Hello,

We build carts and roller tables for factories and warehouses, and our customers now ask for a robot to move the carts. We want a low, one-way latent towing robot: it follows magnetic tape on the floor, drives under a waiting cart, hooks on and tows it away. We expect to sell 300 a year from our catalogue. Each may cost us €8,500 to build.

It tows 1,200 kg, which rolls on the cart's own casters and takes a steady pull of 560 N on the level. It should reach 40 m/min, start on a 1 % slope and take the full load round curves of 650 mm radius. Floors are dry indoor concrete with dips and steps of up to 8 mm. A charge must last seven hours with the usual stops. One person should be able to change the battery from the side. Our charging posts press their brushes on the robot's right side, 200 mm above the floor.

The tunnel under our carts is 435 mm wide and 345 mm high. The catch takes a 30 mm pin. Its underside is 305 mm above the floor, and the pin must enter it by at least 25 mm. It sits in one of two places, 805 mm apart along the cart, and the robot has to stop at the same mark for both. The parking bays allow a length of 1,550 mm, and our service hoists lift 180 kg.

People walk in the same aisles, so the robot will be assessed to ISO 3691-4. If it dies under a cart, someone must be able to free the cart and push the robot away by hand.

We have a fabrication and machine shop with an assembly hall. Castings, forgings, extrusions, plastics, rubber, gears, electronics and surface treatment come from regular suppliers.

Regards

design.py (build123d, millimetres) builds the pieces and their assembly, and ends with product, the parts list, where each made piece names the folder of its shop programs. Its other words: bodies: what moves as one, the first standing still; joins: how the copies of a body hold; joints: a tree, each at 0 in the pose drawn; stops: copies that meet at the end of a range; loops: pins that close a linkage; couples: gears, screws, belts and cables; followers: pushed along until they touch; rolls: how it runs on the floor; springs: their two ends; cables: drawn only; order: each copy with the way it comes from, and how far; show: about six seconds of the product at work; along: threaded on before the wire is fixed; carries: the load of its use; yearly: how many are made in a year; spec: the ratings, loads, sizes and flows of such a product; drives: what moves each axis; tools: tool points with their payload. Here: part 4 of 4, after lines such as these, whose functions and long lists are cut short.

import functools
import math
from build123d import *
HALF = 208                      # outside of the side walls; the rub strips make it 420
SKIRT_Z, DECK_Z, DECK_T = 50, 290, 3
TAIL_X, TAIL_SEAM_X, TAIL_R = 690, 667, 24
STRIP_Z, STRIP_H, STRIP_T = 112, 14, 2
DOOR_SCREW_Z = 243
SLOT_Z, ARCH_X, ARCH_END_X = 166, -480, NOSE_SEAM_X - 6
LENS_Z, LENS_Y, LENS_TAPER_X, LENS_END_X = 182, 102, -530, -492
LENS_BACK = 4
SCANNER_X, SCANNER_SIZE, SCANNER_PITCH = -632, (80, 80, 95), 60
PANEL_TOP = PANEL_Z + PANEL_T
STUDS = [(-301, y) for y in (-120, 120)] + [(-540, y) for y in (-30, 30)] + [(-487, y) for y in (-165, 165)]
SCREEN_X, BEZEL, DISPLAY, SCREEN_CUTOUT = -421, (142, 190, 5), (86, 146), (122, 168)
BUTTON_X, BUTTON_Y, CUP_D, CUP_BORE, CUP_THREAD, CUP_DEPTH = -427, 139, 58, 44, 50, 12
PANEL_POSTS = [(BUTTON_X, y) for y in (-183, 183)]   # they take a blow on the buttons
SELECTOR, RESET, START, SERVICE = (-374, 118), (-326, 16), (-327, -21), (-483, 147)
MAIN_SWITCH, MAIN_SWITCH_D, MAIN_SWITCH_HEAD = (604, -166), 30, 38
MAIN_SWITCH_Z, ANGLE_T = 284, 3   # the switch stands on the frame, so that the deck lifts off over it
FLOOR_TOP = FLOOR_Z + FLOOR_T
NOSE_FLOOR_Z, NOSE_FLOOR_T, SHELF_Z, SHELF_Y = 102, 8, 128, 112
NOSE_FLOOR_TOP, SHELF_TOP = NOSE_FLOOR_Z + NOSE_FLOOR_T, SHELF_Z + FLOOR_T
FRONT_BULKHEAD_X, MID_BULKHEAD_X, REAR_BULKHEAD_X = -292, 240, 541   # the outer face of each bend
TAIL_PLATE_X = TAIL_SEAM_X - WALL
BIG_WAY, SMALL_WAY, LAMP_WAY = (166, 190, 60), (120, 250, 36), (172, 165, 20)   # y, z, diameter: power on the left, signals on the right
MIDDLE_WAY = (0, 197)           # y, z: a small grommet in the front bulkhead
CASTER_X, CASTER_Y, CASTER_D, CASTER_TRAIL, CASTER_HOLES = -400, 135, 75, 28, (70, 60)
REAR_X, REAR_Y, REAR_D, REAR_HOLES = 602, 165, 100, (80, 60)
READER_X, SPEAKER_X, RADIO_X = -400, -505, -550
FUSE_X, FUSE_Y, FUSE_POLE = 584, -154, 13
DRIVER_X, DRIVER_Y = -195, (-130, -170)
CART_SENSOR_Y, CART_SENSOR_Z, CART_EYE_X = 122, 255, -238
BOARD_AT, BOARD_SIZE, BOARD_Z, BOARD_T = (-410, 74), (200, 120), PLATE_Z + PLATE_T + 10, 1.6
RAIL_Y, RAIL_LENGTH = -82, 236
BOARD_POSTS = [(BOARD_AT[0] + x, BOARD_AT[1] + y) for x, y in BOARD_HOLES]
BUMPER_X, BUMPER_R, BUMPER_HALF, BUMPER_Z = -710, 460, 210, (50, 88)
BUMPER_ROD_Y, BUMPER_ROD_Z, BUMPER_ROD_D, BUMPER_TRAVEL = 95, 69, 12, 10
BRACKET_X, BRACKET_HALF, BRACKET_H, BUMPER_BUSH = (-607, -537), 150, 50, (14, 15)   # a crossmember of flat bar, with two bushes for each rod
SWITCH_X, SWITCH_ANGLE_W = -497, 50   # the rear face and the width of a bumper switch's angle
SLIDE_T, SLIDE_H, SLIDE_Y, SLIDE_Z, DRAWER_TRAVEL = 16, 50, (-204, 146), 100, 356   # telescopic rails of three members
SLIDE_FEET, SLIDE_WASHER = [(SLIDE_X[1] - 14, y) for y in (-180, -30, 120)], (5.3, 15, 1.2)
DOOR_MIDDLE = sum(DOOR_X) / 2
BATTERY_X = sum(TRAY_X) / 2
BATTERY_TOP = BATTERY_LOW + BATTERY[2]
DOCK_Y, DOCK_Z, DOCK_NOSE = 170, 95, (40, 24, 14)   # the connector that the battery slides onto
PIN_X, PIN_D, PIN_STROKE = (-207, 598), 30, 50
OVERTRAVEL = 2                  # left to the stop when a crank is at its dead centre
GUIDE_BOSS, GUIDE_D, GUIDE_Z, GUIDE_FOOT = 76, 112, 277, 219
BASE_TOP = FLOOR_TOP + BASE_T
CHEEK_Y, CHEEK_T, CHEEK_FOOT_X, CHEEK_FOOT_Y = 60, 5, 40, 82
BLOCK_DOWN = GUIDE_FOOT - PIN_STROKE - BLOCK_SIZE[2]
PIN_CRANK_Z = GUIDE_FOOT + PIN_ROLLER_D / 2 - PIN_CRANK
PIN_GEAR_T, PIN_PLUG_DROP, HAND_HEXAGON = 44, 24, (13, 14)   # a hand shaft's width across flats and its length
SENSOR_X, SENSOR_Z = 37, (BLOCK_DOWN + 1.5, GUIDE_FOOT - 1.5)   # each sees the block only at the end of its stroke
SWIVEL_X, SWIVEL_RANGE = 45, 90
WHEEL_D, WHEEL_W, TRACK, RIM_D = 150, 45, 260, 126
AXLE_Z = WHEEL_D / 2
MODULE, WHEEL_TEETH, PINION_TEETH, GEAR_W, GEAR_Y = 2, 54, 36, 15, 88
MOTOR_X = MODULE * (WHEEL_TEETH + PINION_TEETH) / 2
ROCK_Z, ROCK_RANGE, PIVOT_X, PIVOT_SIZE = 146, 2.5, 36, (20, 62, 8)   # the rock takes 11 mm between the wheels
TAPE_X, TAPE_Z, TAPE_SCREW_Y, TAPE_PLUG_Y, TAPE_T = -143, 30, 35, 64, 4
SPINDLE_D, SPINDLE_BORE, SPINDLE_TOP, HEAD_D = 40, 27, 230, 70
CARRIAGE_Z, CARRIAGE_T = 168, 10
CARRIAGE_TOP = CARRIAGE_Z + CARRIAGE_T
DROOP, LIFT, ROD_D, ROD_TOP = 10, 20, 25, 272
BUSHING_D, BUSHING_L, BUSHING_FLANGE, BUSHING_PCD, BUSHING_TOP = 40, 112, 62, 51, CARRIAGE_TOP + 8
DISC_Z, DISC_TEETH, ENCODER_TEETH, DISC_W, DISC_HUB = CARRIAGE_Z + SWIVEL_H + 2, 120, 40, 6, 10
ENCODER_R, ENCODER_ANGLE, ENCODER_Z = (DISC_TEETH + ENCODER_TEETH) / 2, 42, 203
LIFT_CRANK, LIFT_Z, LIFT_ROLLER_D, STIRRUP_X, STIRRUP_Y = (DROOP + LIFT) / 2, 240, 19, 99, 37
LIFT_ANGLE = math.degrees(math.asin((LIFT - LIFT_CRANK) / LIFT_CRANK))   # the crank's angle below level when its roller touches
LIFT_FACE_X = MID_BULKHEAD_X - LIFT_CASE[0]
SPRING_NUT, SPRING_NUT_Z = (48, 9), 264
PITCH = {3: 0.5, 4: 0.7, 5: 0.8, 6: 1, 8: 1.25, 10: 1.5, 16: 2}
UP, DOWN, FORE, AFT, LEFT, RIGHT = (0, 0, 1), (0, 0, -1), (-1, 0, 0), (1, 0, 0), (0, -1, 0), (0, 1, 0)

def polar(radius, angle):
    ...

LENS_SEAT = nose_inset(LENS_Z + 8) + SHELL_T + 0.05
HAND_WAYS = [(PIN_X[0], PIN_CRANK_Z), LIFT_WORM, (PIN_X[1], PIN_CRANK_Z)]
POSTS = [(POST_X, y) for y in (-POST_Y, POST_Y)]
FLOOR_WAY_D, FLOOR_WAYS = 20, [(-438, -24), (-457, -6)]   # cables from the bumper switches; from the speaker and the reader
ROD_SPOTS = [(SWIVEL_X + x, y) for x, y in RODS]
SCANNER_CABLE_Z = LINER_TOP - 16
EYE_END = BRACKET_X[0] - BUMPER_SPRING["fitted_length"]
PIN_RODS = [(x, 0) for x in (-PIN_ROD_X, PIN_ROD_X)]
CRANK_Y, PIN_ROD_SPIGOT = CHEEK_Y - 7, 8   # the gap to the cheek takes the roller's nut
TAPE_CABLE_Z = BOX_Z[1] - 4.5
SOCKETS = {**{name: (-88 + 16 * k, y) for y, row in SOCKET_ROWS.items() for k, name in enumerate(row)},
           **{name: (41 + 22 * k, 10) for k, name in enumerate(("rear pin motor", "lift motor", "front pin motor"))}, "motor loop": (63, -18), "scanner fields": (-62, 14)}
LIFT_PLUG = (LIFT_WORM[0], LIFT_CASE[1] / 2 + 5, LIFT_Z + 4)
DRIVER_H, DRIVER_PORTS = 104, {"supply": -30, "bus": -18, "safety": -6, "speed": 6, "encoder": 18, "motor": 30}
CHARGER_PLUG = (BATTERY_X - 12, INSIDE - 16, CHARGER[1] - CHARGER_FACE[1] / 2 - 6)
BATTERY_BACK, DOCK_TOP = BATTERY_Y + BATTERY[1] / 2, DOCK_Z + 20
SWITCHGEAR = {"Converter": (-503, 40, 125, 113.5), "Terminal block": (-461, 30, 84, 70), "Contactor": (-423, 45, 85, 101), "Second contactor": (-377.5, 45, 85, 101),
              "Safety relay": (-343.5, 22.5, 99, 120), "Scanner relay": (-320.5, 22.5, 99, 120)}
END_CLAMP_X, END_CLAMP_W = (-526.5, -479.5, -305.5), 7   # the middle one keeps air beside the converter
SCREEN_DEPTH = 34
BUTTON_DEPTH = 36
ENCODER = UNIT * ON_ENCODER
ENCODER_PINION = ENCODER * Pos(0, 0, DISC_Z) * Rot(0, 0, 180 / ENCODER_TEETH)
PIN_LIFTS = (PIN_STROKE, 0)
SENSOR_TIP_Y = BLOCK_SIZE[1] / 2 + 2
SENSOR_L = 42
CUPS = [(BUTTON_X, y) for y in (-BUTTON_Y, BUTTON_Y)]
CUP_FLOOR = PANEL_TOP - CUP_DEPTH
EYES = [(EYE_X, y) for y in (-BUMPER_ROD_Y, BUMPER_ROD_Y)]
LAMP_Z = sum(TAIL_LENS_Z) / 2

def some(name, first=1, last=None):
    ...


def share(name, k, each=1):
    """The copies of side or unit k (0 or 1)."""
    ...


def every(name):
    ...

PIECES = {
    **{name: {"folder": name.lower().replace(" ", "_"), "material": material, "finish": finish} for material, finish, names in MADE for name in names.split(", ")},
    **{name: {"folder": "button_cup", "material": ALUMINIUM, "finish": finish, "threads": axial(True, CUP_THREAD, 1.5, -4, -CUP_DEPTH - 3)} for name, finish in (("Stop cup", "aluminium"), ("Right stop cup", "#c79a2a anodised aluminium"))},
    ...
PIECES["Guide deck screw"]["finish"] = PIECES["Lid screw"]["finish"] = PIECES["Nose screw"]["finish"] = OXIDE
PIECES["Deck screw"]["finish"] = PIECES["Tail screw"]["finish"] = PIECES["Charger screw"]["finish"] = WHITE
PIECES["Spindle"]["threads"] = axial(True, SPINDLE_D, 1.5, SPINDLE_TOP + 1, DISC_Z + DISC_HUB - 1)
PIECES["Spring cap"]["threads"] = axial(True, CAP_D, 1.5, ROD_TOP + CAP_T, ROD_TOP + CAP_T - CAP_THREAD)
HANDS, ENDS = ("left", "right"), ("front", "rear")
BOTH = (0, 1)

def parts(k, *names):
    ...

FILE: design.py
def first(*names):
    return [f"{name}-1" for name in names]


def pairs(*names):
    return [copy for name in names for copy in some(name, 1, 2)]


BODIES = {
    "frame": ["Floor plate-1"],
    "bumper": first("Bumper", "Bumper bar") + some("Bumper lug", 1, 4),
    **{f"{HANDS[k]} bumper rod": parts(k, "Bumper rod", "Bumper pin", "Bumper washer", "Bumper nut") for k in BOTH},
    "drawer runners": pairs("Slide runner"),
    "drawer": first("Battery tray", "Battery door", "Finger pocket", "Door strip", "Battery") + pairs("Slide carrier", "Battery post") + every("Tray screw") + every("Battery screw"),
    "drawer lock": every("Drawer lock screw"),
    "carriage": first("Carriage", "Lift stirrup", "Swivel housing", "Encoder plate", "Encoder") + pairs("Swivel bearing outer", "Stop post", "Encoder post") + some("Ball bushing", 1, 4)
    + [copy for name in ("Bushing screw", "Swivel screw", "Stirrup screw", "Stop screw", "Encoder screw", "Encoder plate screw") for copy in every(name)],
    "lift crank": first("Lift crank", "Lift motor shaft", "Lift roller", "Lift roller nut", "Lift set screw"),
    "spindle": first("Spindle", "Swivel spacer", "Spindle key", "Angle disc", "Spindle nut", "Cable bush") + pairs("Swivel bearing inner", "Pivot screw"),
    "encoder shaft": first("Encoder shaft", "Encoder pinion", "Encoder set screw"),
    "drive box": first("Drive top", "Tape bracket", "Tape sensor", "Buffer") + pairs("Drive side", "Cross tie", "Pivot block", "Pivot bush", "Drive motor", "Wheel housing", "Gear guard", "Tape sensor nut") + some("Wheel bearing outer", 1, 4)
    + ["Stop post-3"] + [copy for name in ("Buffer screw", "Guard screw", "Housing screw", "Motor screw", "Tie screw", "Drive top screw", "Pivot block screw", "Tape bracket screw", "Tape sensor screw") for copy in every(name)],
    **{f"{HANDS[k]} wheel": parts(k, "Wheel shaft", ("Wheel bearing inner", 2), "Wheel spacer", "Support ring", "Wheel key", "Wheel gear", "Wheel hub", "Tyre", "Wheel washer", "Wheel lock washer", "Wheel screw") for k in BOTH},
    **{f"{HANDS[k]} pinion": parts(k, "Drive motor shaft", "Pinion", "Pinion washer", "Lock washer", "Pinion screw") for k in BOTH},
    **{f"{ENDS[k]} pin": parts(k, "Tow pin", "Pin block", "Pin set screw") for k in BOTH},
    **{f"{ENDS[k]} crank": parts(k, "Pin crank", "Pin motor shaft", "Pin roller", "Pin roller nut", "Crank set screw") for k in BOTH},
    **{f"{HANDS[k]} {name.lower()}": share(name, k) for name in ("Caster fork", "Caster wheel", "Rear wheel", "Switch plunger") for k in BOTH},
}


def joined(how, piece, *others):
    return [[piece, other, how] for other in others]


WEBS = first("Front bulkhead", "Middle bulkhead", "Rear bulkhead", "Tail plate")
JOINS = [
    # MIG stitch welds, in a jig
    *joined("weld", "Floor plate-1", *WEBS, *some("Rod foot", 1, 4)),
    *joined("weld", "Nose floor-1", "Front bulkhead-1", "Nose lip-1"),
    *[join for k in BOTH for join in joined("weld", f"Side wall {HANDS[k]}-1", *WEBS, "Floor plate-1", "Nose floor-1", *parts(k, "Wheel shelf", "Nose tab"))],
    *joined("weld", "Rear bulkhead-1", *pairs("Wheel shelf")),
    *joined("weld", "Tail plate-1", *pairs("Wheel shelf")),
    *joined("weld", "Side wall left-1", "Door tab-1"),
    *joined("weld", "Slot wall-1", "Slot floor-1", "Scanner shelf-1"),
    *joined("weld", "Battery tray-1", "Battery door-1", "Finger pocket-1", *pairs("Battery post")),
    *joined("weld", "Bumper bar-1", *some("Bumper lug", 1, 4)),
    *joined("glue", "Side wall left-1", "Rub strip left-1", "Rear strip-1", "Deck seal-1"),
    *joined("glue", "Side wall right-1", "Rub strip right-1", "Deck seal-2"),
    *joined("glue", "Battery door-1", "Door strip-1"),
    *joined("glue", "Bumper bar-1", "Bumper-1"),
    *joined("glue", "Nose cover-1", *[f"Nose {part} {hand}-1" for part in ("lens", "lug") for hand in HANDS]),
    *[[f"LED strip {hand}-1", f"Nose lens {hand}-1", "glue"] for hand in HANDS],
    *joined("glue", "Tail cap-1", *pairs("Tail lens")),
    *joined("glue", "Tail plate-1", *pairs("Tail lamp")),
    *joined("glue", "Touchscreen-1", "Display-1"),
    *joined("glue", "Stop post-3", "Buffer-1"),
    *joined("press", "Panel lid-1", *some("Panel stud", 1, len(STUDS))),
    *joined("press", "Spindle-1", "Cable bush-1"),
    *joined("press", "Nose floor-1", *some("Floor grommet", 1, len(FLOOR_WAYS))),
    *joined("press", "Tail plate-1", *pairs("Tail grommet")),
    *joined("press", "Slot wall-1", "Liner grommet-1"),
    *joined("press", "Side wall right-1", *some("Wall plug", 1, len(HAND_WAYS))),
    *joined("press", "Electrics plate-1", *pairs("Plate grommet")),
    *joined("press", "Front bulkhead-1", *pairs("Large grommet"), "Small grommet-5"),
    *joined("press", "Middle bulkhead-1", *share("Small grommet", 0, 2)),
    *joined("press", "Rear bulkhead-1", *share("Small grommet", 1, 2)),
    *joined("clamp", "Switchgear rail-1", *first("Terminal block", "Safety relay", "Scanner relay", "Converter"), *pairs("Contactor"), *some("End clamp", 1, len(END_CLAMP_X))),
    # Bearing rings, bushes and dowels are pressed; the pin rods sit in retaining compound.
    *joined("press", "Swivel housing-1", *pairs("Swivel bearing outer")),
    *joined("press", "Bumper bracket-1", *some("Bumper bush", 1, 4)),
    *[join for k in BOTH for piece, how, others in (("Wheel housing", "press", [("Wheel bearing outer", 2)]), ("Wheel hub", "overmould", ["Tyre"]), ("Pivot block", "press", ["Pivot bush"]),
                                                   ("Bumper rod", "press", ["Bumper pin"]), ("Pin guide", "press", ["Pin wiper", ("Pin bushing", 2)]), ("Pin base", "glue", [("Pin rod", 2)]))
      for join in joined(how, *share(piece, k), *parts(k, *others))],
]


def joint(name, kind, parent, spot, axis, moves=None, **more):
    return {"name": name, "type": kind, "on": parent, "moves": moves or name, "at": list(spot), "axis": list(axis), **more}


SIGN = (-1, 1)
LIFTED = round(LIFT_ANGLE + 90, 1)   # the crank stands upright, and the wheels hang clear of the floor
BUMPER_SWING = round(math.degrees(math.atan(BUMPER_TRAVEL / (2 * BUMPER_ROD_Y))), 2)
UNLOCKED = 360 * 14   # turns that take the drawer's screw out of its tab and the door
JOINTS = [
    joint("suspension", "slide", "frame", (SWIVEL_X, 0, CARRIAGE_Z), UP, "carriage", range=[-DROOP, LIFT + OVERTRAVEL]),
    joint("lift crank", "hinge", "frame", (LIFT_FACE_X, 0, LIFT_Z), AFT),
    joint("swivel", "hinge", "carriage", (SWIVEL_X, 0, CARRIAGE_TOP), UP, "spindle", range=[-SWIVEL_RANGE, SWIVEL_RANGE]),   # no motor: the difference of the two wheels steers it
    joint("encoder shaft", "hinge", "carriage", ENCODER_PINION.position, UP),
    joint("rock", "hinge", "spindle", (SWIVEL_X, 0, ROCK_Z), AFT, "drive box", range=[-ROCK_RANGE, ROCK_RANGE], after={"lift crank": LIFTED}),
    *[joint(f"{HANDS[k]} wheel", "hinge", "drive box", (SWIVEL_X, SIGN[k] * TRACK / 2, AXLE_Z), LEFT) for k in BOTH],
    *[joint(f"{HANDS[k]} pinion", "hinge", "drive box", (SWIVEL_X + SIGN[k] * MOTOR_X, SIGN[k] * GEAR_Y, AXLE_Z), LEFT) for k in BOTH],
    *[joint(f"{ENDS[k]} crank", "hinge", "frame", (PIN_X[k], CRANK_Y, PIN_CRANK_Z), RIGHT) for k in BOTH],
    *[joint(f"{ENDS[k]} pin", "slide", "frame", (PIN_X[k], 0, GUIDE_FOOT), UP, range=[-PIN_LIFTS[k] - OVERTRAVEL, PIN_STROKE - PIN_LIFTS[k]]) for k in BOTH],
    *[joint(f"{HANDS[k]} caster fork", "hinge", "frame", (CASTER_X, SIGN[k] * CASTER_Y, NOSE_FLOOR_Z - 9), UP) for k in BOTH],
    *[joint(f"{HANDS[k]} caster wheel", "hinge", f"{HANDS[k]} caster fork", (CASTER_X + CASTER_TRAIL, SIGN[k] * CASTER_Y, CASTER_D / 2), LEFT) for k in BOTH],
    *[joint(f"{HANDS[k]} rear wheel", "hinge", "frame", (REAR_X, SIGN[k] * REAR_Y, REAR_D / 2), LEFT) for k in BOTH],
    *[joint(f"{HANDS[k]} bumper rod", "slide", "frame", (BRACKET_X[0], SIGN[k] * BUMPER_ROD_Y, BUMPER_ROD_Z), AFT, range=[0, BUMPER_TRAVEL]) for k in BOTH],
    joint("bumper", "hinge", "left bumper rod", (*EYES[0], BUMPER_ROD_Z), UP, range=[-BUMPER_SWING, BUMPER_SWING]),
    *[joint(f"{HANDS[k]} switch plunger", "slide", "frame", (SWITCH_X, SIGN[k] * BUMPER_ROD_Y, BUMPER_ROD_Z), AFT, range=[0, BUMPER_TRAVEL]) for k in BOTH],
    # To change the battery, the drive unit is lifted, by its motor or by hand, so that the robot stands with all its weight on the outer wheels.
    joint("drawer lock", "screw", "frame", (DOOR_MIDDLE, -HALF, DOOR_SCREW_Z), LEFT, range=[0, UNLOCKED], pitch=PITCH[5], comes_out=True),
    *[joint(name, "slide", parent, (BATTERY_X, 0, SLIDE_Z), LEFT, range=[0, DRAWER_TRAVEL / 2], after={"drawer lock": UNLOCKED}) for name, parent in (("drawer runners", "frame"), ("drawer", "drawer runners"))],
]


def stop(name, value, *between):
    return {"joint": name, "at": value, "between": first(*between) if "-" not in between[0] else list(between)}


def spring(copy, fixed, moving, body):
    return {"copy": copy, "from": ["frame", list(fixed)], "to": [body, list(moving)]}


# ---- Order of assembly
# A nut that is put before its sensor, switch or roller waits in a spanner. Every screw, set screw and plain nut but those of the battery and its door gets threadlocker (a dry nylon patch where it touches ABS), which has no piece
def put(what, way=UP, travel=300):
    return {"put": [what] if isinstance(what, str) else what, "from": list(way), "travel": travel}


def guided(what, *moves):
    return {"put": [what] if isinstance(what, str) else what, "path": [list(move) for move in moves]}


def group(name, base, *steps):
    return {"group": name, "steps": [{"put": [base] if isinstance(base, str) else base}, *steps]}


def drive_half(k):
    out, back = (0, SIGN[k], 0), (0, -SIGN[k], 0)
    bearing = lambda j: [f"Wheel bearing {ring}-{2 * k + j}" for ring in ("outer", "inner")]
    return [
        group(f"{HANDS[k]} axle", share("Wheel housing", k), put(bearing(1), back, 40), put(share("Wheel shaft", k), back, 150), put(share("Wheel spacer", k), out, 130), put(bearing(2), out, 100)),
        group(f"{HANDS[k]} tyre", share("Wheel hub", k), put(share("Tyre", k), out, 60)),
        group(f"{HANDS[k]} drive", share("Drive side", k), put(f"@{HANDS[k]} axle", back, 110), put(share("Housing screw", k, 4), back, 70),
              put(parts(k, "Drive motor", "Drive motor shaft"), back, 60), put(share("Motor screw", k, 4), out, 90)),
        group(f"{HANDS[k]} pivot", share("Pivot block", k), put(share("Pivot bush", k), (-SIGN[k], 0, 0), 40)),
    ]


def wheel_side(k):
    """Once the box is closed: gears, guard and wheel."""
    out, ahead = (0, SIGN[k], 0), (SIGN[k], 0, 0)
    return [
        put(share("Support ring", k), out, 90), guided(share("Wheel key", k), [15 * v for v in ahead], [90 * v for v in out]), put(share("Wheel gear", k), out, 90), put(share("Pinion", k), out, 90),
        put(share("Pinion washer", k), out, 70), put(share("Lock washer", k), out, 70), put(share("Pinion screw", k), out, 80), put(share("Gear guard", k), out, 80), put(share("Guard screw", k, 2), out, 80),
        put(f"@{HANDS[k]} tyre", out, 70), put(share("Wheel washer", k), out, 40), put(share("Wheel lock washer", k), out, 40), put(share("Wheel screw", k), out, 40),
    ]

def pin_unit(k):
    end, sensor_nuts = ENDS[k], share("Sensor nut", k, 4)
    return [
        group(f"{end} slider", share("Pin block", k), put(share("Tow pin", k), UP, 120), put(share("Pin set screw", k), LEFT, 40)),
        group(f"{end} crank", share("Pin crank", k), put(share("Pin roller", k), LEFT, 30), put(share("Pin roller nut", k), RIGHT, 20)),
        group(f"{end} motor side", f"Pin cheek-{2 * k + 2}", put(parts(k, "Pin motor", "Pin motor shaft"), RIGHT, 60), put(share("Pin motor screw", k, 4), LEFT, 50),
              put(f"@{end} crank", LEFT, 40), put(share("Crank set screw", k), (0, 0, SIGN[k]), 14)),
        group(f"{end} guide", share("Pin guide", k), put(f"Pin bushing-{2 * k + 1}", DOWN, 30), put(f"Pin bushing-{2 * k + 2}", UP, 30), put(share("Pin wiper", k), UP, 20)),
        group(f"{end} pin unit", share("Pin base", k), put(share("Pin rod", k, 2), UP, 30), put(pairs(("Pin spring", "Rear pin spring")[k]), UP, 230), put(f"@{end} slider", UP, 230),
              put(f"@{end} motor side", RIGHT, 80), put(f"Pin cheek-{2 * k + 1}", LEFT, 80), put(share("Cheek screw", k, 4), UP, 300), put(f"@{end} guide", UP, 140), put(share("Guide screw", k, 4), UP, 80),
              put(sensor_nuts[::2], FORE, 40), put(share("Pin sensor", k, 2), LEFT, 60), put(sensor_nuts[1::2], LEFT, 50)),
        put(f"@{end} pin unit"), put(share("Pin unit screw", k, 4), DOWN, 70),
    ]


def swivel_bearing(j):
    return [f"Swivel bearing {ring}-{j}" for ring in ("outer", "inner")]


ORDER = [
    # the frame
    {"put": ["Floor plate-1"]}, put(some("Rod foot", 1, 4)), put(WEBS), *[put(share("Wheel shelf", k), (0, SIGN[k], 0), 120) for k in BOTH], put("Nose floor-1", FORE, 60),
    *[put(f"Side wall {HANDS[k]}-1", (0, SIGN[k], 0), 60) for k in BOTH], put("Nose lip-1", FORE, 150), put(pairs("Nose tab"), FORE, 80), guided("Door tab-1", (0, 30, 0), (0, 0, 80)),
    put(first("Rub strip left", "Rear strip"), LEFT, 30), put("Rub strip right-1", RIGHT, 30), put(some("Wall plug", 1, len(HAND_WAYS)), RIGHT, 30),
    put(some("Floor grommet", 1, len(FLOOR_WAYS))), guided(pairs("Large grommet"), (-20, 0, 0), (0, 0, 150)), guided(share("Small grommet", 0, 2), (-20, 0, 0), (0, 0, 100)), guided(share("Small grommet", 1, 2), (20, 0, 0), (0, 0, 100)),
    guided("Small grommet-5", (-20, 0, 0), (0, 0, 150)), put(pairs("Tail grommet"), AFT, 30),
    *[put(parts(k, "Caster plate", "Caster fork", "Caster wheel"), DOWN, 120) for k in BOTH], *[put(parts(k, "Rear fork", "Rear wheel"), DOWN, 140) for k in BOTH], put(every("Caster bolt"), DOWN, 150),
    # carriage, springs and lift
    put(some("Guide rod", 1, 4)), put(some("Rod washer", 1, 4), DOWN, 70), put(every("Rod foot screw"), DOWN, 70),
    group("swivel bearings", "Swivel housing-1", put(swivel_bearing(1), DOWN, 30), put("Swivel spacer-1", UP, 40), put(swivel_bearing(2), UP, 30)),
    group("angle sensor", "Encoder plate-1", put(first("Encoder", "Encoder shaft"), DOWN, 40), put(every("Encoder screw"), UP, 40), put("Encoder pinion-1", UP, 30), put("Encoder set screw-1", (*polar(1, ENCODER_ANGLE + 180 / ENCODER_TEETH), 0), 50)),
    group("carriage", "Carriage-1", put(some("Ball bushing", 1, 4), UP, 120), put("@swivel bearings", UP, 30), put(every("Swivel screw"), UP, 60),
          put("Lift stirrup-1", UP, 40), put(every("Stirrup screw"), DOWN, 90), put(pairs("Encoder post"), UP, 90), put("@angle sensor", UP, 90), put(every("Encoder plate screw"), UP, 70),
          put(pairs("Stop post"), DOWN, 70), put(every("Stop screw"), UP, 100)),
    put("@carriage"), put(every("Bushing screw"), UP, 130),
    put(some("Spring cap", 1, 4), UP, 110), put(every("Spring cap screw"), UP, 50), put(some("Drive spring", 1, 4), UP, 130), put(some("Spring nut", 1, 4), UP, 50),   # each nut is held down with 140 N to start it
    group("lift", first("Lift motor", "Lift motor shaft"), put("Lift crank-1", FORE, 30), put("Lift set screw-1", (0, *polar(1, 180 - LIFT_ANGLE)), 50)),
    put("@lift", UP, 120), guided(every("Lift motor screw"), (60, 0, 0), (0, 0, 110)), guided("Lift roller nut-1", (0, 20, 0), (0, 0, 100)), guided("Lift roller-1", (-40, 0, 0), (0, 0, 100)),
    # the drive unit
    *drive_half(0), *drive_half(1),
    group("drive head", "Drive top-1", put(["@left pivot", "@right pivot"], UP, 40), put(every("Pivot block screw"), UP, 50), put("Spindle-1", UP, 50), *[put(share("Pivot screw", k), (SIGN[k], 0, 0), 130) for k in BOTH],
          put("Stop post-3", UP, 40), put("Buffer screw-1", DOWN, 40), put("Buffer-1", UP, 40)),
    group("tape sensor", "Tape bracket-1", put("Tape sensor-1", FORE, 30), put(every("Tape sensor screw"), FORE, 50), put(pairs("Tape sensor nut"), AFT, 40)),
    group("drive unit", "@left drive", put("@right drive", RIGHT, 260), put(pairs("Cross tie"), DOWN, 40), *[put(share("Tie screw", k, 2), (0, SIGN[k], 0), 70) for k in BOTH],
          put("@drive head", UP, 50), put(every("Drive top screw"), UP, 50), *wheel_side(0), *wheel_side(1), put("@tape sensor", FORE, 60), put(every("Tape bracket screw"), UP, 110)),
    put("@drive unit", DOWN, 260), guided("Spindle key-1", (10, 0, 0), (0, 0, 100)), put("Angle disc-1", UP, 100), put("Spindle nut-1", UP, 100), put("Cable bush-1", UP, 100),
    # the tow pins
    guided("Cart sensor-1", (45, 0, 0), (0, 0, 80)), put(every("Cart sensor screw"), FORE, 400), *pin_unit(0), *pin_unit(1),
    # bumper and scanner
    group("crossmember", "Bumper bracket-1", put(["Bumper bush-1", "Bumper bush-3"], FORE, 40), put(["Bumper bush-2", "Bumper bush-4"], AFT, 40)),
    put("@crossmember", DOWN, 120), put(every("Bumper screw")),
    group("bumper", "Bumper bar-1", put(some("Bumper lug", 1, 4), AFT, 40), put(pairs("Bumper rod"), AFT, 70), put(pairs("Bumper pin"), UP, 40), put("Bumper-1", FORE, 70), put(pairs("Bumper spring"), AFT, 130)),
    put("@bumper", FORE, 190), *[guided(pairs(name), (26, 0, 0), (0, 0, -90)) for name in ("Bumper washer", "Bumper nut")],
    *[group(f"{HANDS[k]} switch", share("Bumper switch angle", k), put(parts(k, "Bumper switch", "Switch plunger"), AFT, 40), put(share("Switch nut", k), FORE, 40)) for k in BOTH],
    guided(["@left switch", "@right switch"], (10, 0, 0), (0, 0, -120)), put(every("Switch angle screw"), DOWN, 120),
    group("slot liner", "Slot floor-1", put("Slot wall-1", UP, 20), put("Scanner shelf-1", UP, 20), put("Liner grommet-1", AFT, 20)), guided("@slot liner", (0, 0, 6), (-330, 0, 0)),
    put(some("Lid post", 1, len(POSTS + PANEL_POSTS))), put(every("Post screw"), DOWN, 130), put("Scanner-1", FORE, 100), put(every("Scanner screw"), UP, 90),
    # the electrics
    put(first("Tag reader", "Speaker"), DOWN, 120), put(every("Underside screw"), DOWN, 120), guided("Charging shoe-1", (0, -30, 0), (0, 0, 150)), put(every("Charger screw"), RIGHT, 30),
    put(first("Radio", "Fuse holder") + pairs("Motor driver")), guided("Battery connector-1", (0, 0, 2), (0, -60, 0), (0, 0, 260)), put(every("Case screw")), put(some("Plate post", 1, 4)),
    group("main switch", "Main switch angle-1", put("Main switch-1", UP, 70), put("Main switch nut-1", DOWN, 60)), put("@main switch", UP, 80), put(every("Main switch screw"), AFT, 30),
    group("switchgear", "Electrics plate-1", put(pairs("Plate grommet"), UP, 20), put(some("Board post", 1, len(BOARD_POSTS)), UP, 20), put("Controller board-1", UP, 20), put(every("Board screw"), UP, 20), put("Switchgear rail-1", UP, 30), put(every("Rail screw"), UP, 30),
          put(pairs("Rail nut"), DOWN, 20), *[put(copy, AFT, 240) for copy in ("End clamp-1", "Converter-1", "End clamp-2", "Terminal block-1", "Contactor-1", "Contactor-2", "Safety relay-1", "Scanner relay-1", "End clamp-3")]),
    put("@switchgear"), put(every("Plate screw")),
    group("drawer", "Battery tray-1", put("Battery door-1", LEFT, 30), put("Finger pocket-1", UP, 70), put(pairs("Battery post"), UP, 70), put("Door strip-1", LEFT, 20),
          *[put(parts(k, "Drawer slide", "Slide runner", "Slide carrier"), (SIGN[k], 0, 0), 30) for k in BOTH], *[put(share("Tray screw", k, 3), (-SIGN[k], 0, 0), 40) for k in BOTH],
          put("Slide angle-1", AFT, 40), put(every("Rear slide screw"), AFT, 20), put("Battery-1", UP, 200), put(every("Battery screw"), UP, 150)),
    put("@drawer", LEFT, 420), guided("Slide screw-1", (-150, 0, 0), (0, 20, 0), (0, 0, -120)), guided(some("Slide screw", 2, 3), (-85, 0, 0), (0, 0, -120)),
    put(some("Slide washer", 1, len(SLIDE_FEET)), DOWN, 70), put(every("Slide angle screw"), DOWN, 70), put(every("Drawer lock screw"), LEFT, 30),
    # the covers
    *[guided(share("Deck seal", k), (0, -8 * SIGN[k], 0), (0, 0, 30)) for k in BOTH],
    group("nose", "Nose cover-1", put(first("Nose lug left", "Nose lug right"), DOWN, 170), put(first("Nose lens left", "Nose lens right"), DOWN, 70), put(first("LED strip left", "LED strip right"), DOWN, 70)),
    put("@nose", UP, 180), *[put(share("Nose screw", k), (0, SIGN[k], 0), 30) for k in BOTH],
    group("controls", "Control panel-1", put(first("Touchscreen", "Display"), UP, 50), put(every("Screen screw"), DOWN, 50), put(first("Stop cup", "Right stop cup"), UP, 40), put(pairs("Cup nut"), DOWN, 50),
          put(first("Stop button", "Right stop button", "Selector", "Start button", "Reset button", "Service socket"), UP, 80), put(some("Button nut", 1, 4) + first("Reset nut", "Socket nut"), DOWN, 70)),
    group("lid", "Panel lid-1", put(some("Panel stud", 1, len(STUDS)), UP, 30), put("Panel frame-1", DOWN, 30), put("@controls", DOWN, 40), put(some("Panel nut", 1, len(STUDS)), DOWN, 70)),
    put("@lid", UP, 100), put(pairs("Tail lamp") + some("Tail spacer", 1, 4), AFT, 40),
    group("tail", "Tail cap-1", put(pairs("Tail lens"), FORE, 40)), put("@tail", AFT, 50), put(every("Tail screw"), AFT, 30),
    put("Rear deck-1", UP, 80), put("Battery deck-1", UP, 60), put("Front deck-1", UP, 80), put(every("Deck screw") + every("Guide deck screw") + every("Lid screw"), UP, 70),
]


# ---- Cables
def cable(d, colour, *corners):
    """A run from corner to corner, rounded to 3.3 diameters. A corner is (x, y, z) on the frame, or (x, y, z, body)."""
    points, bodies = [Vector(*corner[:3]) for corner in corners], [corner[3] if len(corner) > 3 else "frame" for corner in corners]
    ways = [(b - a).normalized() for a, b in zip(points, points[1:])]
    stations = [(bodies[0], points[0], ways[0])]
    for k in range(1, len(ways)):
        reach = 3.3 * d * math.tan(math.radians(ways[k - 1].get_angle(ways[k])) / 2)
        stations += [(bodies[k], points[k] - ways[k - 1] * reach, ways[k - 1]), (bodies[k], points[k] + ways[k] * reach, ways[k])]
    stations.append((bodies[-1], points[-1], ways[-1]))
    return {"d": d, "finish": f"{colour} rubber", "through": [[body, [round(v, 1) for v in point], [round(v, 3) for v in way]] for body, point, way in stations]}


def socket(name, height):
    """From a socket of the board, straight up."""
    x, y = BOARD_AT[0] + SOCKETS[name][0], BOARD_AT[1] + SOCKETS[name][1]
    return [(x, y, BOARD_Z + BOARD_T), (x, y, height)]


def signal_way(name, dy, dz):
    """From the board through the front bulkhead's right grommet."""
    y, z = BIG_WAY[0] + dy, BIG_WAY[1] + dz
    return socket(name, z) + [(FRONT_BULKHEAD_X - 22, y, z)]


def signal_lane(name, dy, dz):
    """Up over the front pin's hand shaft, and on along the right wall, above the carriage."""
    y, z = BIG_WAY[0] + 2 * dy, SMALL_WAY[1] + dz
    return signal_way(name, 2 * dy, 2 * dz) + [(GAP_X, y, BIG_WAY[1] + 2 * dz), (GAP_X + 45, y, z), (ROD_SPOTS[0][0] - 45, SMALL_WAY[0] + dy, z)]


def middle_way(name, dy, dz, x):
    """From the board through the front bulkhead's middle grommet, as far as x."""
    y, z = MIDDLE_WAY[0] + dy, MIDDLE_WAY[1] + dz
    return socket(name, z) + [(FRONT_BULKHEAD_X - 14, y, z), (x, y, z)]


def crossing(x, dy, dz, to_dy):
    """Over the battery to the left grommet."""
    return [(x, SMALL_WAY[0] + dy, SMALL_WAY[1] + dz), (x, to_dy - SMALL_WAY[0], SMALL_WAY[1] + 6)]


def service_loop(z, bight, device, foot):
    """A bight that lies under the lid, then up into a device's foot: it lets the lid be raised 200 and unplugged."""
    return [*[(x, y, z) for x, y in bight], (*device, z), (*device, foot)]


LOOP_Z = SPINDLE_TOP + 30


def down_spindle(dx, dy, z):
    return [(SWIVEL_X + dx, dy, LOOP_Z, "carriage"), (SWIVEL_X + dx, dy, z, "drive box")]


def driver_port(k, name, height):
    return [(DRIVER_X + DRIVER_PORTS[name], DRIVER_Y[k], FLOOR_TOP + DRIVER_H), (DRIVER_X + DRIVER_PORTS[name], DRIVER_Y[k], height)]


def terminal(name, dx, side, z):
    """On the end face of a rail module: side -1 is toward the left wall."""
    return SWITCHGEAR[name][0] + dx, RAIL_Y + side * SWITCHGEAR[name][2] / 2, z


def to_terminal(name, dx, side, y, z):
    """The last corner, in the lane at y, and the end."""
    return [(SWITCHGEAR[name][0] + dx, y, z), terminal(name, dx, side, z)]


def jumper(d, colour, a, a_dx, b, b_dx, side, z):
    y = RAIL_Y + side * (max(SWITCHGEAR[name][2] for name in (a, b)) / 2 + 3.5 * d)
    return cable(d, colour, *to_terminal(a, a_dx, side, y, z)[::-1], *to_terminal(b, b_dx, side, y, z))


def from_scanner(k):
    """One of the five leads, which lie in a ring in the scanner's gland."""
    y, dz = polar(3.6, 18 + 72 * k)
    return [(x, y, SCANNER_CABLE_Z + dz) for x in (GLAND_X, GLAND_X + 20)]


def to_tail_lamp(s, y, z):
    turn_x, end_x = TAIL_PLATE_X - 22, TAIL_SEAM_X + 5
    return [(turn_x, y, z), (turn_x, s * LAMP_WAY[0], LAMP_WAY[1]), (end_x, s * LAMP_WAY[0], LAMP_WAY[1]), (end_x, s * LAMP_WAY[0], LAMP_Z + 7)]


def on_encoder(y):
    return (*(ENCODER * Pos(0, y, ENCODER_Z - 11)).position, "carriage")


SENSOR_TAIL_Y, MOTOR_TAIL_Y = -SENSOR_TIP_Y - SENSOR_L, CHEEK_Y + CHEEK_T + PIN_GEAR_T + 3
GAP_X = FRONT_BULKHEAD_X + 20   # between the front bulkhead and the pin unit
PIN_PLUG_Z, SPEED_Z, MAIN_Z = PIN_CRANK_Z - PIN_PLUG_DROP, MIDDLE_WAY[1] + 10, BIG_WAY[1] - 18
FUSE_TOP, STRIP_Y = SHELF_TOP + 30, HALF - LENS_SEAT - LENS_BACK - 2
GLAND_X, STOP_FOOT = SCANNER_X + SCANNER_SIZE[0] / 2 + 12, CUP_FLOOR - BUTTON_DEPTH
LANE_Y, LANE_Z = SMALL_WAY[:2]
OVER_BATTERY = BATTERY_TOP + 8

# Supply rails
#   48 V, 30 A fuse: battery -> its connector -> fuse -> main switch -> terminal block, in two cores of 4 mm2; the charging shoe feeds the connector's other two power poles.
#   48 V drives, 17 A rated and 34 A peak: terminal block -> poles 1 and 2 of two contactors in series -> two drivers, each in two cores of 2.5 mm2.
#   24 V controls, 2 A: terminal block -> converter (10 A) -> the controller board, which has a fuse for each socket; one of 1 A feeds both relays and the contactors' coils.  5 V, 0.3 A: the board's own regulator.
#   24 V motors, 6 A: out of the board's motor loop -> pole 3 of both contactors in series -> back to its three motor sockets, and through a 2 A fuse on the board and the scanner relay to the drivers' safety inlets.
# Stop circuit
#   Both stop buttons and both bumper switches, in two channels: the safety relay, whose outputs hold the two contactors. When they drop, all five motors
#   and both brake coils lose their supply, whatever the controller does. The reset button restarts it through the contactors' mirror contacts.
#   The brakes give 400 N at the tyres: they hold the train on a slope of 1 % (135 N), and lock no wheel.
#   Scanner: its warning field slows the robot through the controller. Its two OSSDs hold the scanner relay. The instant contacts open the drivers' quick-stop
#   inputs and tell the controller: the wheels ramp down at 0.4 m/s2 and go on steering, for 2 s and 0.85 m from full speed, and feed the battery or the choppers.
#   The delayed contacts open after 2.2 s: one carries a safe-torque-off channel and the brake coils' 24 V, the other the second channel. It closes again when the field has been clear for 2 s.
#   The scanner picks its fields without the controller: their length by both wheels' encoders, their width by each pin's two sensors, as a pair of opposite
#   signals that only pass through the board's copper. With both pins down they are as narrow as the robot. At full speed they reach 1.2 m ahead of the bumper, and at a standstill 0.3 m, so the robot doesn't start toward a person.
# Recovery
#   Held in its third position, the selector bridges the bumper switches, and not the stop buttons, in both channels. It also gives the scanner a pair of opposite signals:
#   only then is the field empty at a standstill and in a backward creep. After a reset the robot backs off at 0.05 m/s,
#   lowers its pins or lifts its wheels; the scanner still stops it going forward. Without power, a socket spanner through the right wall does the last two.
# Drivers and inputs
#   Wheel motors and their brakes: each on its driver, by one cable through the spindle; their encoders by a second one.
#   Pin motors and lift motor (2.5 A, 4.5 A peak; the pins and the lift never run together): a transistor and a 10 A socket each on the board.
#   The cranks turn one way only, from one cam switch of their motor to the other.
#   CAN, with 24 V: drivers, tape sensor, swivel encoder, tag reader, and the battery through the connector's signal poles (charge, current, temperature, charger present).
#   RS-485, with 24 V: screen, radio, and the scanner's warnings, which are only read.  USB: the screen's service socket.
#   Board inputs: four pin sensors, six cam switches, cart sensor, start, the selector's second and third positions, reset (passed on to the safety relay), the state of both relays.
#   Board outputs: four lamps, speaker.
# The five cables through the spindle are loose, fine-stranded cores in braided sleeves, which take a quarter turn each way over their 185 mm; they unplug at the motors and the tape sensor.
# Cables end at their sockets; their plugs, and the ties that hold the looms beside each grommet, are left out
CABLES = [
    cable(8, "orange", CHARGER_PLUG, (*CHARGER_PLUG[:2], CHARGER_PLUG[2] - 10), (CHARGER_PLUG[0], DOCK_Y, DOCK_TOP + 10), (CHARGER_PLUG[0], DOCK_Y, DOCK_TOP)),
    cable(8, "orange", (BATTERY_X + 12, DOCK_Y, DOCK_TOP), (BATTERY_X + 12, DOCK_Y, OVER_BATTERY), (BATTERY_X + 70, -LANE_Y - 3, OVER_BATTERY), (REAR_BULKHEAD_X - 30, -LANE_Y - 3, LANE_Z - 6),
          (FUSE_X, -LANE_Y - 3, LANE_Z - 6), (FUSE_X, FUSE_Y + FUSE_POLE, FUSE_TOP + 25), (FUSE_X, FUSE_Y + FUSE_POLE, FUSE_TOP)),
    cable(8, "orange", (FUSE_X, FUSE_Y - FUSE_POLE, FUSE_TOP), (FUSE_X, FUSE_Y - FUSE_POLE, FUSE_TOP + 14), (*MAIN_SWITCH, MAIN_SWITCH_Z - 64), (*MAIN_SWITCH, MAIN_SWITCH_Z - 50)),
    cable(8, "orange", (MAIN_SWITCH[0], MAIN_SWITCH[1] + MAIN_SWITCH_D / 2, LANE_Z + 3), (MAIN_SWITCH[0], -LANE_Y - 4, LANE_Z + 3), (ROD_SPOTS[0][0] - 10, -LANE_Y - 4, LANE_Z + 3),
          (DRIVER_X + 40, sum(DRIVER_Y) / 2, LANE_Z - 20), (DRIVER_X, sum(DRIVER_Y) / 2, MAIN_Z), (GAP_X, 8 - BIG_WAY[0], MAIN_Z), *to_terminal("Terminal block", 0, -1, 8 - BIG_WAY[0], MAIN_Z)),
    cable(4, "violet", *signal_lane("battery", 8, 1), (BATTERY_X - 45, LANE_Y + 8, LANE_Z + 1), (BATTERY_X, DOCK_Y - 14, LANE_Z + 1), (BATTERY_X, DOCK_Y - 14, DOCK_TOP)),
    *[jumper(4.5, colour, "Terminal block", -6, "Contactor", -10, -1, z) for colour, z in (("red", 140), ("blue", 148))],
    *[jumper(4.5, colour, "Contactor", 0, "Second contactor", 0, 1, z) for colour, z in (("red", 205), ("blue", 212))],
    jumper(5, "black", "Terminal block", 2, "Converter", 8, -1, 158),
    jumper(4, "yellow", "Safety relay", -5, "Second contactor", 0, -1, 202), jumper(4, "yellow", "Safety relay", -5, "Contactor", 0, -1, 208),
    jumper(4, "red", "Contactor", 6, "Second contactor", -8, -1, 195),
    *[cable(4, "red", *socket("motor loop", z), *to_terminal(name, 0, 1, -15, z)) for name, z in (("Contactor", 154), ("Second contactor", 160))],
    cable(4, "red", *socket("motor loop", 157), *to_terminal("Scanner relay", -8, 1, 36, 157)),
    *[cable(7, "orange", *to_terminal("Second contactor", dx, -1, y, BIG_WAY[1] - 2)[::-1], (GAP_X, y, BIG_WAY[1] - 2), *driver_port(k, "supply", BIG_WAY[1] - 2)[::-1])
      for k, dx, y in ((0, 18, -BIG_WAY[0] - 2), (1, 6, -BIG_WAY[0] - 12))],
    *[cable(5, "yellow", *to_terminal("Scanner relay", dx, -1, y, BIG_WAY[1] + 17)[::-1], (GAP_X, y, BIG_WAY[1] + 17), *driver_port(k, "safety", BIG_WAY[1] + 17)[::-1])
      for k, dx, y in ((0, 4, 10 - BIG_WAY[0]), (1, -4, 2 - BIG_WAY[0]))],
    *[cable(8, "orange", *driver_port(k, "motor", LOOP_Z), *down_spindle(7 * SIGN[k], 0, AXLE_Z), (SWIVEL_X + SIGN[k] * (MOTOR_X - 45), 0, AXLE_Z, "drive box")) for k in BOTH],
    *[cable(5, "green", *driver_port(k, "encoder", LOOP_Z), *down_spindle(0, -8 * SIGN[k], AXLE_Z), (SWIVEL_X + SIGN[k] * 30, -16 * SIGN[k], AXLE_Z, "drive box"), (SWIVEL_X + SIGN[k] * (MOTOR_X - 45), -16 * SIGN[k], AXLE_Z, "drive box")) for k in BOTH],
    *[cable(5, "violet", *middle_way(f"{HANDS[k]} driver", 5, dz, GAP_X + 7), (GAP_X + 7, DRIVER_Y[k], MIDDLE_WAY[1] + dz), *driver_port(k, "bus", MIDDLE_WAY[1] + dz)[::-1]) for k, dz in zip(BOTH, (-4, 4))],
    cable(5, "violet", *signal_lane("tape sensor", -8, 8), (-85, LANE_Y - 8, LANE_Z + 8), *down_spindle(0, 0, TAPE_CABLE_Z), (SWIVEL_X - 70, TAPE_PLUG_Y, TAPE_CABLE_Z, "drive box"),
          (SWIVEL_X + TAPE_X - 17, TAPE_PLUG_Y, TAPE_CABLE_Z, "drive box"), (SWIVEL_X + TAPE_X - 17, TAPE_PLUG_Y, TAPE_Z + 31, "drive box")),
    cable(4, "violet", *signal_lane("swivel encoder", 0, -9), (-75, LANE_Y, LANE_Z - 9), (10, LANE_Y + 8, ENCODER_Z - 11, "carriage"), on_encoder(80), on_encoder(22)),
    cable(5, "black", *signal_lane("lift motor", -8, -6), (LIFT_PLUG[0], LANE_Y - 8, LIFT_PLUG[2]), LIFT_PLUG),
    cable(5, "black", *socket("front pin motor", MAIN_Z), *[(FRONT_BULKHEAD_X - 18, y, MAIN_Z) for y in (112, BIG_WAY[0] + 12)], (GAP_X, BIG_WAY[0] + 12, MAIN_Z),
          (PIN_X[0], BIG_WAY[0] + 12, PIN_PLUG_Z), (PIN_X[0], MOTOR_TAIL_Y, PIN_PLUG_Z)),
    cable(5, "black", *signal_lane("rear pin motor", 7, -4), (PIN_X[1] - 35, LANE_Y + 7, LANE_Z - 4), (PIN_X[1] - 35, LANE_Y + 40, PIN_PLUG_Z), (PIN_X[1], LANE_Y + 40, PIN_PLUG_Z), (PIN_X[1], MOTOR_TAIL_Y, PIN_PLUG_Z)),
    *[cable(4, "grey", *middle_way(f"front pin {state}", -5, dz, GAP_X), (GAP_X, SENSOR_TAIL_Y - 17, z), (PIN_X[0] - SENSOR_X, SENSOR_TAIL_Y - 17, z), (PIN_X[0] - SENSOR_X, SENSOR_TAIL_Y, z))
      for state, z, dz in zip(("down", "up"), SENSOR_Z, (-4, 4))],
    *[cable(4, "grey", *signal_lane(f"rear pin {state}", dy, dz), *crossing(x, dy, dz, to), (PIN_X[1] - SENSOR_X, to - LANE_Y, LANE_Z + 6), (PIN_X[1] - SENSOR_X, to - LANE_Y, z), (PIN_X[1] - SENSOR_X, SENSOR_TAIL_Y, z))
      for state, z, x, dy, dz, to in zip(("down", "up"), SENSOR_Z, (300, 308), (0, -4), (0, 3), (3, 8))],
    cable(3, "grey", *signal_lane("left tail lamp", 1, 7), *crossing(316, 1, 7, -1), *to_tail_lamp(-1, -LANE_Y - 1, LANE_Z + 6)),
    cable(3, "grey", *signal_lane("right tail lamp", 6, 5), *to_tail_lamp(1, LANE_Y + 6, LANE_Z + 5)),
    cable(4, "grey", *signal_way("cart sensor", -18, 0), (GAP_X, BIG_WAY[0] - 18, BIG_WAY[1]), (CART_EYE_X - 8, CART_SENSOR_Y, BIG_WAY[1]), (CART_EYE_X - 8, CART_SENSOR_Y, CART_SENSOR_Z - 18)),
    *[cable(3, "grey", *socket(f"{HANDS[k]} nose lamp", 232), (LENS_TAPER_X - 5, y, 232), (LENS_TAPER_X - 5, SIGN[k] * 180, 232), (LENS_TAPER_X - 5, SIGN[k] * 180, SLOT_Z + 8), (LENS_TAPER_X - 5, SIGN[k] * STRIP_Y, SLOT_Z + 8))
      for k, y in zip(BOTH, (0, 140))],
    cable(6, "red", *socket("supply", 165), terminal("Converter", 5, 1, 165)),
    cable(4, "violet", *from_scanner(0), *socket("scanner", SCANNER_CABLE_Z + 2)[::-1]),
    cable(4, "yellow", *from_scanner(4), *socket("scanner fields", SCANNER_CABLE_Z - 4)[::-1]),
    cable(4, "yellow", *from_scanner(3), (GLAND_X + 60, -10, SCANNER_CABLE_Z - 4), *to_terminal("Scanner relay", -4, 1, -14, SCANNER_CABLE_Z - 4)),
    *[cable(4, "green", *from_scanner(lead), (GLAND_X + 60, y, SPEED_Z), (x, y, SPEED_Z), (x, DRIVER_Y[k], SPEED_Z + 7), *driver_port(k, "speed", SPEED_Z + 7)[::-1])
      for k, lead, x, y in ((0, 1, GAP_X + 11, 3), (1, 2, GAP_X + 6, -3))],
    cable(4, "violet", *socket("radio", 176), (RADIO_X, 24, 176), (RADIO_X, 24, NOSE_FLOOR_TOP + 30)),
    cable(3, "grey", *socket("speaker", 150), (FLOOR_WAYS[1][0] - 3, FLOOR_WAYS[1][1], 150), (FLOOR_WAYS[1][0] - 3, FLOOR_WAYS[1][1], NOSE_FLOOR_Z - 18), (SPEAKER_X + 34, FLOOR_WAYS[1][1], NOSE_FLOOR_Z - 18)),
    cable(4, "violet", *socket("reader", 154), (FLOOR_WAYS[1][0] + 3, FLOOR_WAYS[1][1], 154), (FLOOR_WAYS[1][0] + 3, FLOOR_WAYS[1][1], NOSE_FLOOR_Z - 24), (READER_X - 32, FLOOR_WAYS[1][1], NOSE_FLOOR_Z - 24)),
    cable(4, "yellow", *socket("relays", 174), *to_terminal("Safety relay", 5, 1, -14, 174)),
    cable(3, "yellow", *socket("relays", 168), *to_terminal("Scanner relay", 5, 1, -14, 168)),
    cable(3, "black", (*SERVICE, PANEL_TOP - 22), (*SERVICE, 233), (SCREEN_X - 50, 74, 233), (SCREEN_X - 50, 74, PANEL_TOP - SCREEN_DEPTH)),
    cable(5, "violet", *socket("screen", 222), *service_loop(222, [(-386, 95), (-500, 95), (-500, 0)], (SCREEN_X, 0), PANEL_TOP - SCREEN_DEPTH)),
    cable(4, "grey", *socket("start button", 228), *service_loop(228, [(-470, 80), (-470, -21)], START, PANEL_TOP - 26)),
    cable(4, "grey", *socket("selector", 216), *service_loop(216, [(-490, 150), (-490, 108)], SELECTOR, PANEL_TOP - BUTTON_DEPTH)),
    cable(3, "grey", *socket("reset button", 236), *service_loop(236, [(-460, 60), (-460, 16)], RESET, PANEL_TOP - 22)),
    cable(4, "yellow", *to_terminal("Safety relay", 4, -1, -170, 216)[::-1], *service_loop(216, [(-470, -170), (-470, -BUTTON_Y)], CUPS[0], STOP_FOOT)),
    cable(4, "yellow", *to_terminal("Safety relay", -5, 1, -14, 212)[::-1], *service_loop(212, [(-530, 10), (-530, BUTTON_Y - 10)], CUPS[1], STOP_FOOT)),
    cable(4, "yellow", *to_terminal("Safety relay", -2.5, 1, 160, 222)[::-1], *service_loop(222, [(-465, 160), (-465, SELECTOR[1] + 6)], (SELECTOR[0], SELECTOR[1] + 6), PANEL_TOP - BUTTON_DEPTH)),
    *[cable(4, "yellow", (SWITCH_X + 20, SIGN[k] * (BUMPER_ROD_Y - 11), BUMPER_ROD_Z), (SWITCH_X + 20, SIGN[k] * 55, BUMPER_ROD_Z), (x, FLOOR_WAYS[0][1], BUMPER_ROD_Z), (x, FLOOR_WAYS[0][1], z), *to_terminal("Safety relay", 0, 1, -14, z))
      for k, x, z in zip(BOTH, (FLOOR_WAYS[0][0] - 2.5, FLOOR_WAYS[0][0] + 2.5), (147, 141))],
]

# The tyres carry 1100 N, the front casters 280 N and the rear wheels 200 N. A start on a slope of 1 % takes 680 N: it needs a friction of 0.62,
# and leaves 50 N on the front casters. The drivers limit the pull to 750 N; the nose would lift at 830 N.
PULL = 560   # N, for 1200 kg on casters
PIN_TOPS = [(x, 0, DECK_Z + lift - 15) for x, lift in zip(PIN_X, PIN_LIFTS)]
product = {
    "name": "Latent towing AGV",
    "yearly": 300,
    "pieces": PIECES,
    "bodies": BODIES,
    "joins": JOINS,
    "joints": JOINTS,
    "stops": [
        stop("suspension", -DROOP, "Ball bushing", "Rod foot"), stop("suspension", LIFT + OVERTRAVEL, "Ball bushing", "Spring cap"),
        stop("swivel", SWIVEL_RANGE, "Buffer-1", "Stop post-1"), stop("swivel", -SWIVEL_RANGE, "Buffer-1", "Stop post-2"),
        *[stop("rock", s * ROCK_RANGE, "Drive top", "Spindle") for s in SIGN],
        *[stop(f"{HANDS[k]} bumper rod", value, copy, "Bumper bracket-1") for k in BOTH for value, copy in ((0, f"Bumper washer-{k + 1}"), (BUMPER_TRAVEL, f"Bumper lug-{2 * k + 2}"))],
        stop("drawer runners", DRAWER_TRAVEL / 2, "Slide runner", "Drawer slide"), stop("drawer", DRAWER_TRAVEL / 2, "Slide carrier", "Slide runner"),
        *[stop(f"{ENDS[k]} pin", PIN_STROKE - PIN_LIFTS[k], *parts(k, "Pin block", "Pin guide")) for k in BOTH],
        *[stop(f"{ENDS[k]} pin", -PIN_LIFTS[k] - OVERTRAVEL, *parts(k, "Tow pin", "Pin base")) for k in BOTH],
    ],
    "loops": [{"between": ["bumper", "right bumper rod"], "type": "slot", "at": [*EYES[1], BUMPER_ROD_Z], "axis": list(UP), "along": list(RIGHT)}],
    "couples": [
        *[{"follows": f"{HANDS[k]} pinion", "drive": f"{HANDS[k]} wheel", "ratio": -WHEEL_TEETH / PINION_TEETH, "between": parts(k, "Pinion", "Wheel gear")} for k in BOTH],
        {"follows": "encoder shaft", "drive": "swivel", "ratio": -DISC_TEETH / ENCODER_TEETH, "between": first("Encoder pinion", "Angle disc")},
    ],
    "followers": [
        {"joint": "suspension", "between": first("Lift stirrup", "Lift roller"), "toward": -1},
        *[{"joint": f"{ENDS[k]} pin", "between": parts(k, "Pin block", "Pin roller"), "toward": 1} for k in BOTH],
        *[{"joint": f"{HANDS[k]} switch plunger", "between": parts(k, "Switch plunger", "Bumper rod"), "toward": -1} for k in BOTH],
    ],
    "springs": [
        *[spring(f"Drive spring-{k + 1}", (x, y, SPRING_NUT_Z), (x, y, BUSHING_TOP), "carriage") for k, (x, y) in enumerate(ROD_SPOTS)],
        *[spring(f"{name}-{j + 1}", (PIN_X[k] + x, y, BASE_TOP), (PIN_X[k] + x, y, BLOCK_DOWN + PIN_LIFTS[k]), f"{ENDS[k]} pin") for k, name in enumerate(("Pin spring", "Rear pin spring")) for j, (x, y) in enumerate(PIN_RODS)],
        *[spring(f"Bumper spring-{k + 1}", (BRACKET_X[0], y, BUMPER_ROD_Z), (EYE_END, y, BUMPER_ROD_Z), f"{HANDS[k]} bumper rod") for k, (x, y) in enumerate(EYES)],
    ],
    "rolls": {"along": list(FORE), "wheels": [[f"{HANDS[k]} {name}", *share(tyre, k)] for name, tyre in (("wheel", "Tyre"), ("caster wheel", "Caster wheel"), ("rear wheel", "Rear wheel")) for k in BOTH]},
    "drives": [
        # 1.27 N m x 20 x 1.5, less the gearing's losses; 100 rpm is 47 m/min
        *[{"joint": f"{HANDS[k]} wheel", "by": parts(k, "Drive motor", "Drive motor shaft"), "rated": 33, "peak": 66, "speed": 600, "brake": True} for k in BOTH],
        # Drawing a pin out of a dry catch under the full pull takes 14 N m
        *[{"joint": f"{ENDS[k]} crank", "by": parts(k, "Pin motor", "Pin motor shaft"), "rated": 15, "peak": 27, "speed": 90} for k in BOTH],
        {"joint": "lift crank", "by": first("Lift motor", "Lift motor shaft"), "rated": 25, "peak": 45, "speed": 60},
    ],
    # The rated 1200 kg are towed on the cart's own casters: the pins carry no weight, so the payload is given as its pull
    "tools": [{"on": f"Tow pin-{k + 1}", "at": list(PIN_TOPS[k]), "payload_kg": 0} for k in BOTH],
    "carries": [{"on": ["Tow pin-1"], "newtons": PULL, "way": list(AFT)}],
    "cables": CABLES,
    "order": ORDER,
    "show": [
        {"move": {"front crank": 180}, "seconds": 0.8},
        {"move": {"roll": 500}, "seconds": 1.2},
        {"move": {"front crank": 360}, "seconds": 0.7},
        {"light": True, "seconds": 0.3},
        {"move": {"roll": 1200}, "seconds": 1.4},
        {"move": {f"{hand} bumper rod": BUMPER_TRAVEL for hand in HANDS}, "seconds": 0.2},
        {"move": {f"{hand} bumper rod": 0 for hand in HANDS}, "seconds": 0.2},
        {"move": {"front crank": 540, "rear crank": 180}, "seconds": 0.7},
        {"move": {"swivel": 60}, "seconds": 0.6},
        {"move": {"swivel": 0, "rear crank": 360}, "seconds": 0.7},
        {"move": {"lift crank": LIFTED}, "seconds": 0.8},
    ],
    # The mass of 160 kg is the sum of the pieces, without the cables. The height is with the front pin raised.
    "spec": {"size": [TAIL_X - BUMPER_X, 2 * (HALF + STRIP_T), DECK_Z + PIN_STROKE], "grams": 160000, "volts": 48, "watts": 250, "run_hours": 7,
             "loads": [{"on": f"Tow pin-{k + 1}", "newtons": PULL, "way": list(AFT), "at": list(PIN_TOPS[k])} for k in BOTH]},
}
